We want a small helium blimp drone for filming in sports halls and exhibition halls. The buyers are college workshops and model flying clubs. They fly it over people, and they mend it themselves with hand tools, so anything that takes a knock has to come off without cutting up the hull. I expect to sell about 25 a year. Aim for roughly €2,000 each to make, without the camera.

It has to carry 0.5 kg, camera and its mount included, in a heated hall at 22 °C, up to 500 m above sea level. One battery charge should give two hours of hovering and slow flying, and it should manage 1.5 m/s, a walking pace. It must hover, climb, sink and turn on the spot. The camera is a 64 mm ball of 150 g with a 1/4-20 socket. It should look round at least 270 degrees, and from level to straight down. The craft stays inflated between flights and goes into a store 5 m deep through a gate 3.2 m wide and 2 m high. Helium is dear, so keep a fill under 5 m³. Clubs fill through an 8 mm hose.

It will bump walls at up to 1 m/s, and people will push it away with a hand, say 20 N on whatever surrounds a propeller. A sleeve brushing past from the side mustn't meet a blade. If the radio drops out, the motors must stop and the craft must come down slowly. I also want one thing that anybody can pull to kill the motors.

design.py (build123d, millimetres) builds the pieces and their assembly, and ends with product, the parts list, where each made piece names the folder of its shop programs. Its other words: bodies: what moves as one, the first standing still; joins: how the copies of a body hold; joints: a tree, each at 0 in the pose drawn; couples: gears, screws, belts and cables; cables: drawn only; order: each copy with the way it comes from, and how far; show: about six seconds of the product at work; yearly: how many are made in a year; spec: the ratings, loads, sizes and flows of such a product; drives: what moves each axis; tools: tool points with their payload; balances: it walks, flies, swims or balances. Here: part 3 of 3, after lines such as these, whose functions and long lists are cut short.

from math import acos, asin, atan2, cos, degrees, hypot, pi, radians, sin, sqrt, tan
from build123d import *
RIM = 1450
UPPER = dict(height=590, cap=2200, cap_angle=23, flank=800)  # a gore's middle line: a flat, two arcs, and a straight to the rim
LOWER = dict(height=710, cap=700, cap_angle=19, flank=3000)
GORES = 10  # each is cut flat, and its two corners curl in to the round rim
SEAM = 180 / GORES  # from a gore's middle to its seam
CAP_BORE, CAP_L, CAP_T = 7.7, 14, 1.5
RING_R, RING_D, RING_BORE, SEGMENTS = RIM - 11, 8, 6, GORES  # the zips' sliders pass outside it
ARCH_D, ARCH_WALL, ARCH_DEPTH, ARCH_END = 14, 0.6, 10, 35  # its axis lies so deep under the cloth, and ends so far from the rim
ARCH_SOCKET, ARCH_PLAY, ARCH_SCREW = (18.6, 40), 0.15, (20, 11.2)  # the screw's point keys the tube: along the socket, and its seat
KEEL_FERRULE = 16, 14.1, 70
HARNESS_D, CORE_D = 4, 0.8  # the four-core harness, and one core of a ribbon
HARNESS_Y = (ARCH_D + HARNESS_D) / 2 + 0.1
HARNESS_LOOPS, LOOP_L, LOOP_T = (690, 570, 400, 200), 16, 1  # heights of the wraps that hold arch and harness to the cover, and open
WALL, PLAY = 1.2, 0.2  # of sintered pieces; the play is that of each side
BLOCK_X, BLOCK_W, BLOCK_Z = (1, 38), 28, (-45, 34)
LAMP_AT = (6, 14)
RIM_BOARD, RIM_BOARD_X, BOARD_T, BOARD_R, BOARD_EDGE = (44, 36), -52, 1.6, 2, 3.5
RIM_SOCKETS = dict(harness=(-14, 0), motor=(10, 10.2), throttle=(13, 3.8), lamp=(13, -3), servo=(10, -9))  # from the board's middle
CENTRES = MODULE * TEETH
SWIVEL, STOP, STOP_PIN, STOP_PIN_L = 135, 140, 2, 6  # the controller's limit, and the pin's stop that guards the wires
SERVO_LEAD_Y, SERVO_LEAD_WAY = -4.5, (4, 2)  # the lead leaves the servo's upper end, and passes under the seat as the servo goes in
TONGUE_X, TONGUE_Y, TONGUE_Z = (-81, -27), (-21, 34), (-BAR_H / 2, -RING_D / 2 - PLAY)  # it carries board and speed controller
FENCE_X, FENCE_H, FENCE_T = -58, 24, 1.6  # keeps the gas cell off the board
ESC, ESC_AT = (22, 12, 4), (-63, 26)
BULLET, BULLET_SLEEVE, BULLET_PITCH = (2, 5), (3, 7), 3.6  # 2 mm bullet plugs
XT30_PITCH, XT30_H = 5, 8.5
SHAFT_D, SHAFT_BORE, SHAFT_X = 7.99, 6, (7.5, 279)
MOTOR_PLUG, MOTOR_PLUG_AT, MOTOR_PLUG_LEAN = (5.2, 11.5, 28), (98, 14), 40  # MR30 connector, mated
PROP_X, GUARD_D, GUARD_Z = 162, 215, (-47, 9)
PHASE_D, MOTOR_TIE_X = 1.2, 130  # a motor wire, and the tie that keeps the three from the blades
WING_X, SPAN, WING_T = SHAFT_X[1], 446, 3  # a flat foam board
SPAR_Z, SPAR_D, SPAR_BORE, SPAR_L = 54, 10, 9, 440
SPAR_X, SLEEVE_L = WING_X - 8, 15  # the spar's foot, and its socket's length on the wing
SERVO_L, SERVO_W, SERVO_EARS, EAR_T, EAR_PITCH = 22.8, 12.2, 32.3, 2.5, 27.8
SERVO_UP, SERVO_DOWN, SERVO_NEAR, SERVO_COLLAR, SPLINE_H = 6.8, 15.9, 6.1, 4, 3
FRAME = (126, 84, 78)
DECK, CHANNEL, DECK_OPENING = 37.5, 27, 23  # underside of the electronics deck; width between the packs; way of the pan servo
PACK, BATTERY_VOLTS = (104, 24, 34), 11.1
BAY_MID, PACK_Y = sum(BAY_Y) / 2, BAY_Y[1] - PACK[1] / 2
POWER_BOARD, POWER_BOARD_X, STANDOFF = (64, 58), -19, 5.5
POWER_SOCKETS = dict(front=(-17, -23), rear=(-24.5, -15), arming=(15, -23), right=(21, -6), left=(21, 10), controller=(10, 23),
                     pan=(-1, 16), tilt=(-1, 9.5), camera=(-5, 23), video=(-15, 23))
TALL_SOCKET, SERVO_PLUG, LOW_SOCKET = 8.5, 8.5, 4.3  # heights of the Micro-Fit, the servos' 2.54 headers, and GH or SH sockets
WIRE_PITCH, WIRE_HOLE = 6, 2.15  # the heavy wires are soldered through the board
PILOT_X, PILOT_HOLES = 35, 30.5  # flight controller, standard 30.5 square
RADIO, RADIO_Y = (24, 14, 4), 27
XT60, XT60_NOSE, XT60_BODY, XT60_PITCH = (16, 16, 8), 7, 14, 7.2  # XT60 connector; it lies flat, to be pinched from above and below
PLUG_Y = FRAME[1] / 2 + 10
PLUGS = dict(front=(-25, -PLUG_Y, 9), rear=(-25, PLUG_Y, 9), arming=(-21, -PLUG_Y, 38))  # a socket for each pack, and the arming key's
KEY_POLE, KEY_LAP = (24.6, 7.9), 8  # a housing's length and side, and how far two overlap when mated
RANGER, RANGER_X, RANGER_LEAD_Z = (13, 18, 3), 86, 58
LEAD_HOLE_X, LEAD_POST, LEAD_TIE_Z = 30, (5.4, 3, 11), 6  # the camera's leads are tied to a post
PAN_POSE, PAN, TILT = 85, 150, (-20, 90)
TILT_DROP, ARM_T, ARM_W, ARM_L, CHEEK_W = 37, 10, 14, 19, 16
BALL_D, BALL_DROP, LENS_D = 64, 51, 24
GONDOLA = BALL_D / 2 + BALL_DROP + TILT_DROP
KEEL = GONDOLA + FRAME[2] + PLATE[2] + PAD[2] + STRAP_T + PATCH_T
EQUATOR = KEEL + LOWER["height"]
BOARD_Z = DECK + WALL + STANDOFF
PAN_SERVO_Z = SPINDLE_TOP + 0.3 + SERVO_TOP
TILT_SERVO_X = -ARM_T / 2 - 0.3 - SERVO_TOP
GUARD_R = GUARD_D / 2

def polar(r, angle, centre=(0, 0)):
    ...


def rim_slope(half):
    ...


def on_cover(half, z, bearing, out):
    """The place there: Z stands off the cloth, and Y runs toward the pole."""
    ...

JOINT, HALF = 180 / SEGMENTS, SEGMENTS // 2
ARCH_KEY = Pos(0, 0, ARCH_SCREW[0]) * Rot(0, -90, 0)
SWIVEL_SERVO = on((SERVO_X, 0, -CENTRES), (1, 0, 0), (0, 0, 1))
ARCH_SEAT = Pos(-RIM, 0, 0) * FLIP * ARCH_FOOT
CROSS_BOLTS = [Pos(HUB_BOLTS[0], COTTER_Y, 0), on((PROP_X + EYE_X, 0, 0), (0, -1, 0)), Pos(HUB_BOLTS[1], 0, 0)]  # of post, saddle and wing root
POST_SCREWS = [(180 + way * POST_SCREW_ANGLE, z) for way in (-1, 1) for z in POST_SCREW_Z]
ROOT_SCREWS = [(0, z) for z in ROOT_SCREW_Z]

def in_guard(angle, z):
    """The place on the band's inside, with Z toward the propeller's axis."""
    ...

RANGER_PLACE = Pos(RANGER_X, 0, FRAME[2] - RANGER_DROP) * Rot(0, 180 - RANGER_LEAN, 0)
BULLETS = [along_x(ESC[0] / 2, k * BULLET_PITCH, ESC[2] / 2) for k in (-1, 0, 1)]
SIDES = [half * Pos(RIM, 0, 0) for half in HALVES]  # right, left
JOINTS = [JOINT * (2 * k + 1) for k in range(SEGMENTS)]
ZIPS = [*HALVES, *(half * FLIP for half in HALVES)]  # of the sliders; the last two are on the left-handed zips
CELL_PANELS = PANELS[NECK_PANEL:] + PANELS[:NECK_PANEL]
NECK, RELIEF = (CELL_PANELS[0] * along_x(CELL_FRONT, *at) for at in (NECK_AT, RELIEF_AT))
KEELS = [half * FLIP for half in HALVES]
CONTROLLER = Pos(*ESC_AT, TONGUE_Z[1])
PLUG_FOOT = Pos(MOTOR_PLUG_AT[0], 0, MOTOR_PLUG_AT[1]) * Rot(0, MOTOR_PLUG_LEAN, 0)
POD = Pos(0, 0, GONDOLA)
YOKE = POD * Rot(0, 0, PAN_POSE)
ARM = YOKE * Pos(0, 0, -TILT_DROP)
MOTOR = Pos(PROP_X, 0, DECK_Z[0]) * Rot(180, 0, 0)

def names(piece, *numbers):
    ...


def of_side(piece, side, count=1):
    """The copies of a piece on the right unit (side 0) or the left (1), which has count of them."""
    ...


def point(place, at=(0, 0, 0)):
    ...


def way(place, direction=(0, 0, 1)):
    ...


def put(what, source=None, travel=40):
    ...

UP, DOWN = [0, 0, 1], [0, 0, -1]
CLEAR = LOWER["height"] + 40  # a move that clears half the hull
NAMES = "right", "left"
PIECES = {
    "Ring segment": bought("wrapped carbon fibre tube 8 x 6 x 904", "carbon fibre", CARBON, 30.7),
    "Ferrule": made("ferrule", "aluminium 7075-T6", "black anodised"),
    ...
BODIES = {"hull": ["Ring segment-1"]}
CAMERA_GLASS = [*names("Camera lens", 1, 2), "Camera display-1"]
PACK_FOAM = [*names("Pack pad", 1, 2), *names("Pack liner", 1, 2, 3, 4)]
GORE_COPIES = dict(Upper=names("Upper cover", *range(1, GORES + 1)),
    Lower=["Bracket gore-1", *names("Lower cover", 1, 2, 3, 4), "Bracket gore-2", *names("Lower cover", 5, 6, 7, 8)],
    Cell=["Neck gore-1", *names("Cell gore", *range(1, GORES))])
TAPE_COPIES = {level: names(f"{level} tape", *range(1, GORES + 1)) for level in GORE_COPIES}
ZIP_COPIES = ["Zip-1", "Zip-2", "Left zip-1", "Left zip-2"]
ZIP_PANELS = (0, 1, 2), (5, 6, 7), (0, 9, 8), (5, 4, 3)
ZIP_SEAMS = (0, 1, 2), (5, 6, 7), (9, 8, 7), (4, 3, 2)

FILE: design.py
JOINS = [
    *[[f"Ring segment-{k + 1}", f"Ferrule-{k + 1}", "glue"] for k in range(SEGMENTS)],  # the other end slides, and the cover presses it home
    ["Keel arch-1", "Keel ferrule-1", "glue"],
    # The gores of covers and cell butt, and a tape laps both
    *[[tape, GORE_COPIES[level][(k + step) % GORES], how] for level, how in (("Upper", "sew"), ("Lower", "sew"), ("Cell", "weld"))
      for k, tape in enumerate(TAPE_COPIES[level]) for step in (0, 1)],
    *[[patch, gore, "sew"] for level, patch in (("Upper", "Crown patch-1"), ("Lower", "Load patch-1")) for gore in GORE_COPIES[level]],
    *[[copy, GORE_COPIES[level][k], "sew"] for copy, panels in zip(ZIP_COPIES, ZIP_PANELS) for level in ("Upper", "Lower") for k in panels],
    *[[copy, other, "sew"] for copy, seams in zip(ZIP_COPIES, ZIP_SEAMS) for k in seams
      for other in (TAPE_COPIES["Upper"][k], TAPE_COPIES["Lower"][k], f"Ring sleeve-{k + 1}")],
    *[[gore, "Window patch-1", "sew"] for gore in names("Upper cover", 8, 9)], ["Window patch-1", "Window binding-1", "sew"], ["Upper cover-8", "Mooring tab-1", "sew"],
    *[[disc, gore, "weld"] for disc in names("Cell disc", 1, 2) for gore in GORE_COPIES["Cell"]],  # the cell's welds are heat seals, polypropylene to polypropylene
    ["Neck gore-1", "Fill neck-1", "weld"], ["Neck gore-1", "Relief seat-1", "weld"], ["Relief seat-1", "Relief flap-1", "snap"],
    ["Cell disc-1", "Cell tab-1", "weld"], ["Crown patch-1", "Cell tab-1", "sew"],  # its halves part when the cell is changed
    *[["Load patch-1", strap, "sew"] for strap in names("Strap", 1, 2)],
    *[["Carrier plate-1", strap, "tie"] for strap in names("Strap", 1, 2)],  # closed by hook and loop, between the frame's posts
    ["Carrier plate-1", "Pad-1", "glue"], ["Gondola frame-1", "Lead tie-1", "tie"],
    *[["Sensor seat-1", other, "glue"] for other in ("Carrier plate-1", "Range sensor-1")],
    # Here and in the brackets, the knurled inserts are melted in
    *[["Gondola frame-1", part, "press"] for part in [*names("Frame insert", 1, 2, 3, 4, 5), "Bearing outer ring-5"]],
    *[["Gondola frame-1", part, "glue"] for part in ("Receiver-1", "Video link-1", "Arming socket-1", *names("Battery socket", 1, 2))],
    *[["Gondola frame-1", foam, "glue"] for foam in PACK_FOAM],
    # Their sprung contacts hold the plugs, here and at the speed controllers, and a hand pulls them
    *[[f"Battery socket-{n}", f"Battery plug-{n}", "press"] for n in (1, 2)], ["Arming socket-1", "Arming key-1", "press"],
    *[["Camera-1", glass, "glue"] for glass in CAMERA_GLASS],  # as sold
    ["Spindle pin-1", "Spindle-1", "press"], ["Spindle pin-2", "Spindle-2", "press"],
    ["Pan yoke-1", "Bearing outer ring-6", "press"],
]
JOINT_LIST, COUPLES, DRIVES = [], [], []
for s, (name, side) in enumerate(zip(NAMES, SIDES)):
    one = lambda piece: f"{piece}-{s + 1}"
    propeller_copy, lamp_copy = f"{name.title()} propeller-1", ("Green lamp-1", "Red lamp-1")[s]
    BODIES[f"{name} unit"] = [
        *map(one, ("Swivel shaft", "Grommet", "Plug seat", "Motor plug", "Motor tie", "Stop collar", "Stop pin", "Shaft gear", "Guard", "Guard post", "Wing root",
            "Motor saddle", "Motor stator", "Spar", "Wing", "Edge rod")),
        *(copy for piece, count in (("Bearing inner ring", 2), ("Set screw", 2), ("Guard screw", 6), ("Cross bolt", 3), ("Cross nut", 3),
            ("Motor screw", 4)) for copy in of_side(piece, s, count))]
    BODIES[f"{name} servo gear"] = [*map(one, ("Swivel servo output", "Servo gear", "Horn screw"))]
    BODIES[f"{name} rotor"] = [one("Motor bell"), propeller_copy, one("Propeller nut")]
    JOINS += [
        # The caps' screws clamp the ring, with a gap of 0.4 to draw on
        *[[one("Rim bracket"), insert, "press"] for insert in of_side("Clamp insert", s, 4)],
        *[[one("Bracket gore"), loop, "sew"] for loop in of_side("Harness loop", s, len(HARNESS_LOOPS))],
        *[[one("Speed controller"), bullet, "press"] for bullet in of_side("Phase plug", s, 3)],
        *[[holder, ring, "press"] for holder, ring in zip((one("Rim bracket"), one("Bracket lid")), of_side("Bearing outer ring", s, 2))],
        [one("Rim bracket"), one("Speed controller"), "glue"], [one("Rim bracket"), lamp_copy, "glue"], [one("Stop collar"), one("Stop pin"), "press"],
        [one("Swivel shaft"), one("Grommet"), "glue"], [one("Swivel shaft"), one("Motor tie"), "tie"],
        [one("Swivel shaft"), one("Plug seat"), "glue"], [one("Plug seat"), one("Motor plug"), "glue"],  # epoxy; the motor's half of the plug stays free
        [one("Wing root"), one("Spar"), "glue"], [one("Spar"), one("Wing"), "glue"], [one("Wing root"), one("Wing"), "glue"], [one("Wing"), one("Edge rod"), "glue"],
    ]
    JOINT_LIST += [
        {"name": f"{name} swivel", "type": "hinge", "on": "hull", "moves": f"{name} unit", "at": point(side), "axis": way(side, (1, 0, 0)), "range": [-SWIVEL, SWIVEL]},
        {"name": f"{name} servo", "type": "hinge", "on": "hull", "moves": f"{name} servo gear", "at": point(side * SWIVEL_SERVO), "axis": way(side, (1, 0, 0))},
        {"name": f"{name} propeller", "type": "hinge", "on": f"{name} unit", "moves": f"{name} rotor", "at": point(side * MOTOR), "axis": UP},
    ]
    COUPLES.append({"follows": f"{name} servo", "drive": f"{name} swivel", "ratio": -1, "between": [one("Servo gear"), one("Shaft gear")]})
    DRIVES += [
        {"joint": f"{name} swivel", "by": [one("Swivel servo"), one("Swivel servo output")], "rated": 0.18, "peak": 0.52, "speed": 300},
        # 3 N at 7,300 rpm and 4.2 A; full throttle on a full battery gives 4.7 N and draws 6.3 A. Reversed it gives 2.5 N, for sinking straight
        {"joint": f"{name} propeller", "by": [one("Motor stator"), one("Motor bell")], "rated": 0.04, "peak": 0.055, "speed": 48000},
    ]
BODIES["camera yoke"] = ["Pan yoke-1", "Spindle-1", "Spindle pin-1", "Pan servo output-1", "Bearing inner ring-5", "Bearing outer ring-6",
    "Tilt servo-1", *names("Mount screw", 3, 4)]
BODIES["camera"] = ["Tilt arm-1", "Spindle-2", "Spindle pin-2", "Tilt servo output-1", "Bearing inner ring-6", "Camera stud-1", "Camera washer-1", "Camera-1",
    *CAMERA_GLASS]
BODIES["fill plug"] = ["Fill plug-1"]
JOINT_LIST += [
    {"name": "fill plug", "type": "slide", "on": "hull", "moves": "fill plug", "at": point(NECK), "axis": way(NECK), "range": [0, CAP_L + 2],
     "loose": True},  # reached through the front zip
    {"name": "camera pan", "type": "hinge", "on": "hull", "moves": "camera yoke", "at": point(POD), "axis": UP, "range": [-PAN, PAN]},
    {"name": "camera tilt", "type": "hinge", "on": "camera yoke", "moves": "camera", "at": point(ARM), "axis": way(ARM, (1, 0, 0)), "range": list(TILT)},
]
DRIVES += [{"joint": f"camera {axis.lower()}", "by": [f"{axis} servo-1", f"{axis} servo output-1"], "rated": round(stall / 3, 2), "peak": stall,
    "speed": 60} for axis, stall in (("Pan", 0.18), ("Tilt", 0.3))]


def bearing(n):
    return [f"Bearing outer ring-{n}", f"Bearing inner ring-{n}"]


def ring_run(first, last):
    """Segments first to last, each pushed into the ferrule before it."""
    steps = [put(f"Ring segment-{first}")]
    for k in range(first, last):
        along = way(Rot(0, 0, JOINTS[k - 1]), (0, 1, 0))
        steps += [put(f"Ferrule-{k}", along, 45), put(f"Ring sleeve-{k}", along, 85), put(f"Ring segment-{k + 1}", along, 45)]
    return steps


def bracket_steps(s):
    """A bracket with its unit is built, wired and run on the bench; four screws, the arch's screw and the harness's plug hold it to the hull."""
    one, side, out = lambda piece: f"{piece}-{s + 1}", SIDES[s], way(SIDES[s], (1, 0, 0))
    back, flank = [-v for v in out], way(side, (0, 1, 0))
    return [
        {"group": one("shaft"), "steps": [put(one("Swivel shaft")), put(one("Shaft gear"), back), put(one("Stop collar"), back),
            put(of_side("Set screw", s, 2), flank, 10), put(one("Stop pin"), UP, 10)]},
        {"group": one("lid"), "steps": [put(one("Bracket lid")), put(bearing(2 * s + 2), back, 15)]},
        {"group": one("bracket"), "steps": [
            put(one("Rim bracket")), put(of_side("Clamp insert", s, 4), UP, 10), put(bearing(2 * s + 1), out),
            put(("Green lamp-1", "Red lamp-1")[s], [-v for v in flank], 10), put([one("Swivel servo"), one("Swivel servo output")], out),
            put(of_side("Swivel servo screw", s, 2), out),
            put("@" + one("shaft"), out), put(one("Servo gear"), out, 15), put(one("Horn screw"), out, 15), put("@" + one("lid"), out, SHAFT_X[1]),
            put(of_side("Lid screw", s, 4), out, 15),
            put(one("Rim board"), UP), put(of_side("Rim board screw", s, 4), UP), put(one("Speed controller"), UP), *unit_steps(s),
            # The motor's lead goes in at the shaft's window, bullets first, straight out at the bracket's eye, and down into the open trough
            put(of_side("Phase plug", s, 3), out, 10)]},
    ]


def unit_steps(s):
    one, side, out = lambda piece: f"{piece}-{s + 1}", SIDES[s], way(SIDES[s], (1, 0, 0))
    screws = [put(copy, way(side * in_guard(*at)), 10) for copy, at in zip(of_side("Guard screw", s, 6), POST_SCREWS + ROOT_SCREWS)]
    return [
        {"group": one("guard"), "steps": [put(one("Guard")), put(one("Guard post"), [-v for v in out], 15), put(one("Wing root"), out, 15), *screws,
                                          put(one("Spar"), out, 45), put(one("Wing"), out, SPAN), put(one("Edge rod"), UP, 10)]},
        {"group": one("motor"), "steps": [put(one("Motor saddle")), put([one("Motor stator"), one("Motor bell")], DOWN, 10), put(of_side("Motor screw", s, 4), UP, 20)]},
        put(["@" + one("guard"), "@" + one("motor")], out, SHAFT_X[1]),
        put(one("Grommet"), UP, 10), put(one("Plug seat"), UP, 10), put(one("Motor plug"), UP), {"put": [one("Motor tie")], "in_place": "tied"},
        *[step for bolt, nut, place in zip(of_side("Cross bolt", s, 3), of_side("Cross nut", s, 3), CROSS_BOLTS)
          for step in (put(bolt, way(side * place), 20), put(nut, way(side * place, DOWN), 10))],
        put(f"{NAMES[s].title()} propeller-1", DOWN, 20), put(one("Propeller nut"), DOWN, 15),
    ]


CLOSING = way(Rot(0, 0, JOINTS[HALF - 1]), (0, 1, 0))
FRONT, HATCH_SIDE, TILT_AXIS = [0, -1, 0], [-1, 0, 0], way(ARM, (1, 0, 0))
ORDER = [
    *ring_run(1, HALF), put(names("Ferrule", HALF, SEGMENTS), CLOSING, 45), put(names("Ring sleeve", HALF, SEGMENTS), CLOSING, 85),
    {"group": "ring half", "steps": ring_run(HALF + 1, SEGMENTS)}, put("@ring half", CLOSING, 60),
    *bracket_steps(0), *bracket_steps(1),
    {"group": "keel", "steps": [
        put("Keel arch-1"), put("Keel ferrule-1", HATCH_SIDE), put("Keel arch-2", HATCH_SIDE),
        *[step for n, side in enumerate(SIDES, 1) for step in (
            put(f"@bracket-{n}", way(side * ARCH_SEAT, DOWN), ARCH_SOCKET[1] + 5), put(f"Arch screw-{n}", way(side * ARCH_SEAT * ARCH_KEY), 15))]]},
    put("@keel", DOWN, CLEAR), put(names("Clamp cap", 1, 2, 3, 4), UP, 15), put(names("Clamp screw", *range(1, 9)), UP, 15),
    {"group": "filler", "steps": [put("Fill neck-1"), *[put(copy, way(NECK), 20) for copy in ("Fill seal-1", "Fill valve-1", "Fill plug-1")]]},
    {"group": "gas cell", "steps": [
        put("Cell disc-2"), *[put(copy, way(panel * Rot(0, 0, turn), (1, 0, 0)), 100)
            for copies_of, turn in ((TAPE_COPIES, SEAM), (GORE_COPIES, 0)) for copy, panel in zip(copies_of["Cell"], CELL_PANELS)],
        put("Cell disc-1", UP), put("Cell tab-1", UP), put("@filler", way(NECK)), put("Relief seat-1", way(RELIEF)), put("Relief flap-1", way(RELIEF), 15)]},
    put("@gas cell", UP, CLEAR),

    # Each cover is sewn before it meets the cell. So are its ring sleeves, wraps and zip halves, which stand with what they hold
    *[put([copy, f"Zip slider-{k + 1}"], way(place, (0.7, 0.7, 0)), 100) for k, (copy, place) in enumerate(zip(ZIP_COPIES, ZIPS))],
    {"put": names("Harness loop", *range(1, 2 * len(HARNESS_LOOPS) + 1)), "in_place": "wound"},
    {"group": "lower cover", "steps": [put("Load patch-1"), *[put(gore, UP, CLEAR) for gore in GORE_COPIES["Lower"]], put(TAPE_COPIES["Lower"], UP, CLEAR)]},
    {"group": "upper cover", "steps": [
        put("Crown patch-1"), *[put(gore, DOWN, CLEAR) for gore in GORE_COPIES["Upper"]], put(TAPE_COPIES["Upper"], DOWN, CLEAR),
        *[put(piece, [0, -0.7, 0.7], 100) for piece in ("Window patch-1", "Window binding-1", "Mooring tab-1")]]},
    put("@lower cover", DOWN, CLEAR), put("@upper cover", UP, CLEAR),
    {"group": "camera mount", "steps": [
        put("Pan yoke-1"), put(bearing(6), TILT_AXIS, 10), put("Tilt arm-1", DOWN), put("Spindle-2", TILT_AXIS, 20), put("Spindle pin-2", way(ARM, (0, -1, 0)), 20),
        put(["Tilt servo-1", "Tilt servo output-1"], [-v for v in TILT_AXIS], 20), put(names("Mount screw", 3, 4), [-v for v in TILT_AXIS], 30),
        put("Camera stud-1", DOWN, 20)]},
    {"group": "gondola", "steps": [
        put("Gondola frame-1"), put(names("Frame insert", 1, 2, 3, 4), UP), put("Frame insert-5", HATCH_SIDE), put(bearing(5), UP, 80), put("Spindle-1", UP, 90),
        put(["Pan servo-1", "Pan servo output-1"], UP, 80), put(names("Mount screw", 1, 2), UP, 80), put("@camera mount", DOWN, 20),
        put("Spindle pin-1", way(YOKE, (0, -1, 0)), 20), {"put": ["Lead tie-1"], "in_place": "tied"},
        put("Power board-1", UP), put(names("Power board screw", 1, 2, 3, 4), UP), put("Flight controller-1", UP), put(names("Controller screw", 1, 2, 3, 4), UP),
        put(["Receiver-1", "Video link-1"], UP), put(["Battery socket-1", "Arming socket-1"], FRONT, 20), put("Battery socket-2", [0, 1, 0], 20),
        put(PACK_FOAM, HATCH_SIDE, FRAME[0]),
        put("Carrier plate-1", UP), put(names("Plate screw", 1, 2, 3, 4), UP), put("Sensor seat-1", DOWN), put("Range sensor-1", way(RANGER_PLACE)), put("Pad-1", UP)]},
    put("@gondola", DOWN, 60), {"put": names("Strap", 1, 2), "in_place": "threaded"},
    put("Camera washer-1", DOWN, 10), put(["Camera-1", *CAMERA_GLASS], DOWN, 20),
    put([*names("Battery", 1, 2), "Ballast pouch-1"], HATCH_SIDE, 120), put("Hatch-1", HATCH_SIDE, 20), put("Hatch screw-1", HATCH_SIDE, 15),
    put([*names("Battery plug", 1, 2), "Arming key-1"], HATCH_SIDE, 15),
]


def run(place, corners, radius, body="hull"):
    """Stations along a polyline whose corners are rounded."""
    points = [Vector(corner) for corner in corners]
    legs = [(b - a).normalized() for a, b in zip(points, points[1:])]
    stations = [(points[0], legs[0])]
    for corner, before, after in zip(points[1:], legs, legs[1:]):
        half = radians(before.get_angle(after)) / 2
        middle = [(corner + (after - before).normalized() * (radius / cos(half) - radius), (before + after).normalized())] if half > 0.4 else []
        stations += [(corner - before * radius * tan(half), before), *middle, (corner + after * radius * tan(half), after)]
    stations.append((points[-1], legs[-1]))
    kept = [now for last, now in zip([None, *stations], stations) if not last or (now[0] - last[0]).length > 0.5]
    return [[body, point(place, at), way(place, heading)] for at, heading in kept]


def cable(d, colour, *runs):
    return {"d": d, "finish": f"{colour} rubber", "through": [station for stations in runs for station in stations]}


def lead(d, colour, place, *corners):
    """A wire on the hull, bent to three and a half diameters."""
    return cable(d, colour, run(place, corners, 3.5 * d))


def ribbon(colours, across, *runs):
    """Thin cores side by side; across is the way they spread at the start."""
    side, cores = Vector(across), [[] for _ in colours]
    for body, at, heading in (station for stations in runs for station in stations):
        side = (side - Vector(heading) * side.dot(Vector(heading))).normalized()
        for k, core in enumerate(cores):
            core.append([body, point(Pos(Vector(at) + side * CORE_D * (k - (len(cores) - 1) / 2))), heading])
    return [cable(CORE_D, colour, core) for colour, core in zip(colours, cores)]


SERVO_CORES = "brown", "red", "orange"


def rim_socket(name, z, dx=0):
    return RIM_BOARD_X + RIM_SOCKETS[name][0] + dx, RIM_SOCKETS[name][1], BOARD_T + z


def power_socket(name, z, dx=0):
    return POWER_BOARD_X + POWER_SOCKETS[name][0] + dx, POWER_SOCKETS[name][1], BOARD_Z + BOARD_T + z


def harness(s):
    """Up through the pad and the load patch, along the arch under its wraps, and over the fence into the rim board."""
    bend, floor, beside = 3.5 * HARNESS_D, KEEL - GONDOLA + ARCH_DEPTH, (KEEL_FERRULE[0] + HARNESS_D + 2) / 2 * (-1, 1)[s]
    start, end = power_socket(NAMES[s], TALL_SOCKET), rim_socket("harness", TALL_SOCKET)
    riser, over = end[0] - 2 * bend - 2, FENCE_H + bend
    rising = run(POD, [start, (*start[:2], start[2] + 20), (start[0], beside, floor - 25), (start[0], beside, floor), ((60, -60)[s], beside, floor)], bend)
    spots = [KEELS[s] * on_cover(LOWER, z, 0, -ARCH_DEPTH) for z in sorted((698, 665, 620, 490, 300, *HARNESS_LOOPS), reverse=True)]
    under_cell = [["hull", point(spot, (HARNESS_Y, 0, 0)), way(spot, (0, -1, 0))] for spot in spots]
    foot, fall = ARCH_SEAT.position, tan(radians(rim_slope(LOWER)))
    leaving = [(x, -HARNESS_Y, foot.Z + (x - foot.X) * fall) for x in (riser - 25, riser)]
    return cable(HARNESS_D, "black", rising, under_cell, run(SIDES[s], [*leaving, (riser, -HARNESS_Y, over), (end[0], 0, over), end], bend))


def rim_leads(s):
    """Each is plugged in on the tongue; those of servo, lamp and motor run under the ring."""
    side, unit, esc_top = SIDES[s], f"{NAMES[s]} unit", TONGUE_Z[1] + ESC[2]

    def inward(colours, socket, arch, lane, *inside):
        x, y, _ = socket
        return ribbon(colours, (0, 1, 0), run(side, [socket, (x, y, arch), (-25, lane, arch), (-25, lane, -8), *inside], 4 * CORE_D))

    def phase(k):
        """From its bullet through the trough and the shaft to the motor's plug."""
        y, riser = k * PHASE_D, -20.5 + 1.5 * k
        bullet = point(CONTROLLER * BULLETS[k + 1], (0, 0, BULLET_SLEEVE[1]))
        into_shaft = [bullet, (riser, *bullet[1:]), (riser, y, bullet[2]), (riser, y, -12), (-2.5, y, -12), (-2.5, y, 0), (SHAFT_X[0] + 2, y, 0)]
        bend = MOTOR_PLUG_AT[0] - MOTOR_PLUG_AT[1] * tan(radians(MOTOR_PLUG_LEAN))
        return cable(PHASE_D, "black", run(side, into_shaft, 4.2), run(side, [(bend - 10, y, 0), (bend, y, 0), point(PLUG_FOOT, (0, y, 0))], 4.2, unit))

    def motor_wire(y):
        down, on_shaft = MOTOR_TIE_X - 9, (SHAFT_D + PHASE_D) / 2
        top, loop = (point(PLUG_FOOT, (0, y, MOTOR_PLUG[2] + rise)) for rise in (0, 8))
        return cable(PHASE_D, "black", run(side, [
            top, loop, (loop[0] + 14, y, loop[2] - 6), (down, y, on_shaft), (MOTOR_TIE_X + 5 - y / 2, y, on_shaft),
            (PROP_X - 21 - y / 2, y + 10, on_shaft - 1), (PROP_X - 17, y + 12, -9.5), (PROP_X - 9 + y, 9 + y, -9.5)], 4.2, unit))

    def supply(colour, pole):
        start, x = rim_socket("motor", XT30_H, pole * XT30_PITCH / 2), ESC_AT[0] - 6 + 2 * pole
        return lead(1.7, colour, side, start, (*start[:2], 28), (x, ESC_AT[1] + 2 * pole, 28), (x, ESC_AT[1] + 2 * pole, esc_top))

    throttle = rim_socket("throttle", LOW_SOCKET)
    return [
        supply("red", -1), supply("black", 1),
        *ribbon(("white", "black"), (0, 1, 0), run(side, [throttle, (*throttle[:2], 23), (ESC_AT[0] + 3, ESC_AT[1], 23), (ESC_AT[0] + 3, ESC_AT[1], esc_top)], 4 * CORE_D)),
        *inward(("red", "black"), rim_socket("lamp", LOW_SOCKET), 13, 5, (4.6, 5, -8), (LAMP_AT[0], 5, LAMP_AT[1]), (LAMP_AT[0], 4 - BLOCK_W / 2, LAMP_AT[1])),
        *inward(SERVO_CORES, rim_socket("servo", SERVO_PLUG), 22, SERVO_LEAD_Y, (5.6, SERVO_LEAD_Y, -8), (5.6, SERVO_LEAD_Y, SERVO_NEAR - CENTRES)),
        *[phase(k) for k in (-1, 0, 1)], *[motor_wire(k * PHASE_D) for k in (-1, 0, 1)],
    ]


def battery_leads():
    """Each pack has its own lead and plug, on its own side; from the three sockets the heavy wires arch over into the power board."""
    end, leads = -PACK[0] / 2, []

    def arch(colour, name, pole, out, z):
        (x, y, level), pitch = PLUGS[name], KEY_POLE[1] if name == "arming" else XT60_PITCH
        x, y, hole = x + XT60[0], y + pole * pitch / 2, power_socket(name, 0, pole * WIRE_PITCH / 2)
        return lead(2.2, colour, POD, (x, y, level), (x + out, y, level), (x + out, y, z), (*hole[:2], z), hole)

    for pole, colour in ((1, "red"), (-1, "black")):
        for x, y, z in (PLUGS["front"], PLUGS["rear"]):
            outer, way = pole * y > 0, y / PLUG_Y
            turn, start, stop = end - (9.4 if outer else 7.2), way * (PACK_Y + (-3 if outer else 3)), y + pole * XT60_PITCH / 2
            leads.append(lead(2, colour, POD, (end, start, z), (turn, start, z), (turn, stop, z), (x - XT60_BODY, stop, z)))
        leads += [arch(colour, "front", pole, 23, 63.5 - 1.5 * pole), arch(colour, "rear", pole, 21, 71.5 - 1.5 * pole), arch("red", "arming", pole, 11, 57.5 - 1.5 * pole)]
    return leads


def module_leads():
    radio, controller = DECK + WALL + RADIO[2], BOARD_Z + BOARD_T + 3

    def bridge(signals, start, stop, z):
        """Plus, minus and the signals, in an arch from socket to socket."""
        across = Vector(0, 0, 1).cross(Vector(stop) - Vector(start))
        return ribbon(["red", "black", *signals], across, run(POD, [start, (*start[:2], z), (*stop[:2], z), stop], 4 * CORE_D))

    return [
        *bridge(["grey"] * 8, power_socket("controller", LOW_SOCKET), (PILOT_X - 15, 0, controller), 56),
        *bridge(["yellow"], power_socket("video", LOW_SOCKET), (PILOT_X - 8, RADIO_Y, radio), 61),
        *bridge(["white", "green"], (PILOT_X, -15, controller), (PILOT_X, -RADIO_Y, radio), 55),
        *bridge(["white", "green"], (PILOT_X + 15, 0, controller), point(RANGER_PLACE, (4, 0, BOARD_T)), RANGER_LEAD_Z),
    ]


def camera_leads():
    """The tilt servo's and the camera's make half a slack turn round the yoke; all three rise beside the power board."""
    gap, thin, thick = POWER_BOARD_X + POWER_BOARD[0] / 2 + 2, 3.9, 6.3

    def slack_turn(r, lane, radius):
        turn = [[body, point(POD, (*polar(r, a), -10)), way(Rot(0, 0, a), (0, -1, 0))] for body, a in (("camera yoke", PAN_POSE + 120), ("hull", 120), ("hull", 60))]
        x, y = LEAD_HOLE_X + lane, 3 + 2 * lane
        return turn + run(POD, [(x, 12, -10), (x, 0, -10), (x, 0, 14), (gap, y, 24), (gap, y, DECK - 4)], radius)

    def to_board(socket, y, z, radius):
        return run(POD, [(gap, y, BOARD_Z), (gap, y, z), (gap - 2, 19, z), (*socket[:2], z), socket], radius)

    pan_end, tilt_end, port = PAN_SERVO_Z + SERVO_DOWN - 2, TILT_SERVO_X - SERVO_DOWN + 2, polar(BALL_D / 2, 135, (0, -BALL_DROP))
    from_pan = run(POD, [(SERVO_NEAR, 0, pan_end), (gap, 0, pan_end), (gap, -2, DECK + 1)], thin)
    from_tilt = run(YOKE, [(tilt_end, 0, SERVO_L - SERVO_NEAR - TILT_DROP), (tilt_end, 0, -10), (tilt_end + 2, 8, -10)], thin, "camera yoke")
    from_camera = run(ARM, [(port[0], 0, port[1]), (-34, 0, port[1] + 11.5), (-40, 0, -6)], thick, "camera")
    past_servo = run(YOKE, [(-41, 0, 12 - TILT_DROP), (-41, 0, -10), (-37, 12, -10)], thick, "camera yoke")
    return [
        *ribbon(SERVO_CORES, (0, 1, 0), from_pan, to_board(power_socket("pan", SERVO_PLUG), -2.3, 65, thin)),
        *ribbon(SERVO_CORES, way(YOKE, (1, 0, 0)), from_tilt, slack_turn(30, -1.2, thin), to_board(power_socket("tilt", SERVO_PLUG), 0.6, 67.5, thin)),
        cable(1.8, "black", from_camera, past_servo, slack_turn(34, 1.2, thick), to_board(power_socket("camera", LOW_SOCKET), 5.4, 60, thick)),
    ]


# Rails
#   Battery, 11.1 V, 16 A peak: two packs, each with its protection and its own XT60 plug, charged singly and fitted full;
#     they meet on the power board, ahead of its 20 A fuse and 2 milliohm shunt.
#   Armed, 11.1 V, 7 A a side: behind the arming key, which is the stop; an 8 A fuse and a harness (20 AWG pair, two 28 AWG signals) to each rim board.
#   6 V, 2 A: a converter on each rim board, for its swivel servo (1.2 A stalled) and position lamp.
#   5 V, 3 A: a converter behind a 3 A fuse on the power board, for controller, receiver, range sensor, video link, camera, and pan and tilt servos.
# Drives and sensors
#   Propeller motors: a reversing 12 A speed controller on each bracket's tongue, plugged into the rim board; its throttle comes by the harness.
#     A three-wire lead with bullets at the controller runs through the shaft to the motor's MR30 plug.
#   Servos: each has its own driver and potentiometer, and its standard plug fits a 2.54 header; the controller's pulses come by the ribbon to the power board.
#   Receiver and range sensor plug into the controller, which stops both motors when the radio is lost. There are no brakes.
CABLES = [*map(harness, (0, 1)), *rim_leads(0), *rim_leads(1), *battery_leads(), *module_leads(), *camera_leads()]


def flight(seconds, turns, right, left, pan, tilt):
    return {"seconds": seconds, "move": {
        "right propeller": 360 * turns, "left propeller": -360 * turns, "right swivel": right, "left swivel": left, "camera pan": pan, "camera tilt": tilt}}


product = {
    "name": "Lens blimp drone with two swivelling propeller and wing units",
    "yearly": 25,
    "pieces": PIECES,
    "bodies": BODIES,
    "joins": JOINS,
    "joints": JOINT_LIST,
    "couples": COUPLES,
    "drives": DRIVES,
    "tools": [{"on": "Carrier plate-1", "at": point(POD, (0, 0, FRAME[2])), "payload_kg": 0.5}],  # camera and mount are part of it; more gas carries the rest
    "balances": True,  # it floats, and its low gondola keeps it level
    "cables": CABLES,
    "order": ORDER,
    "show": [
        flight(1, turns=4, right=0, left=0, pan=90, tilt=45),  # it hovers and looks round
        flight(1.2, turns=9, right=90, left=-90, pan=-90, tilt=85),  # airplane: both units forward
        flight(1.2, turns=14, right=-70, left=-70, pan=-30, tilt=30),  # helicopter: the units turn against each other
        flight(1.1, turns=18, right=-130, left=130, pan=0, tilt=0),  # it backs and sinks
        flight(1.1, turns=21, right=0, left=0, pan=0, tilt=0),
        flight(0.8, turns=18, right=0, left=0, pan=0, tilt=0),  # it sinks straight, with both propellers reversed
    ],
    "spec": {
        "grams": 3500,
        "size": [2 * (RIM + WING_X + SPAN), 2 * RIM, EQUATOR + UPPER["height"]],
        "volts": BATTERY_VOLTS, "watts": 20, "run_hours": 2,
        "loads": [
            {"on": "Motor saddle-1", "newtons": 9.5, "way": DOWN},  # 2.5 times a unit's weight, and full thrust downward
            {"on": "Spar-1", "newtons": 7, "way": FRONT, "at": point(SIDES[0], (SPAR_X + SPAR_L, 0, SPAR_Z))},  # a wing tip meets a wall at 1 m/s
            {"on": "Guard-1", "newtons": 20, "way": [0, 1, 0], "at": point(SIDES[0], (PROP_X, -GUARD_R, sum(GUARD_Z) / 2))},  # a hand fends the craft off
        ],
    },
}
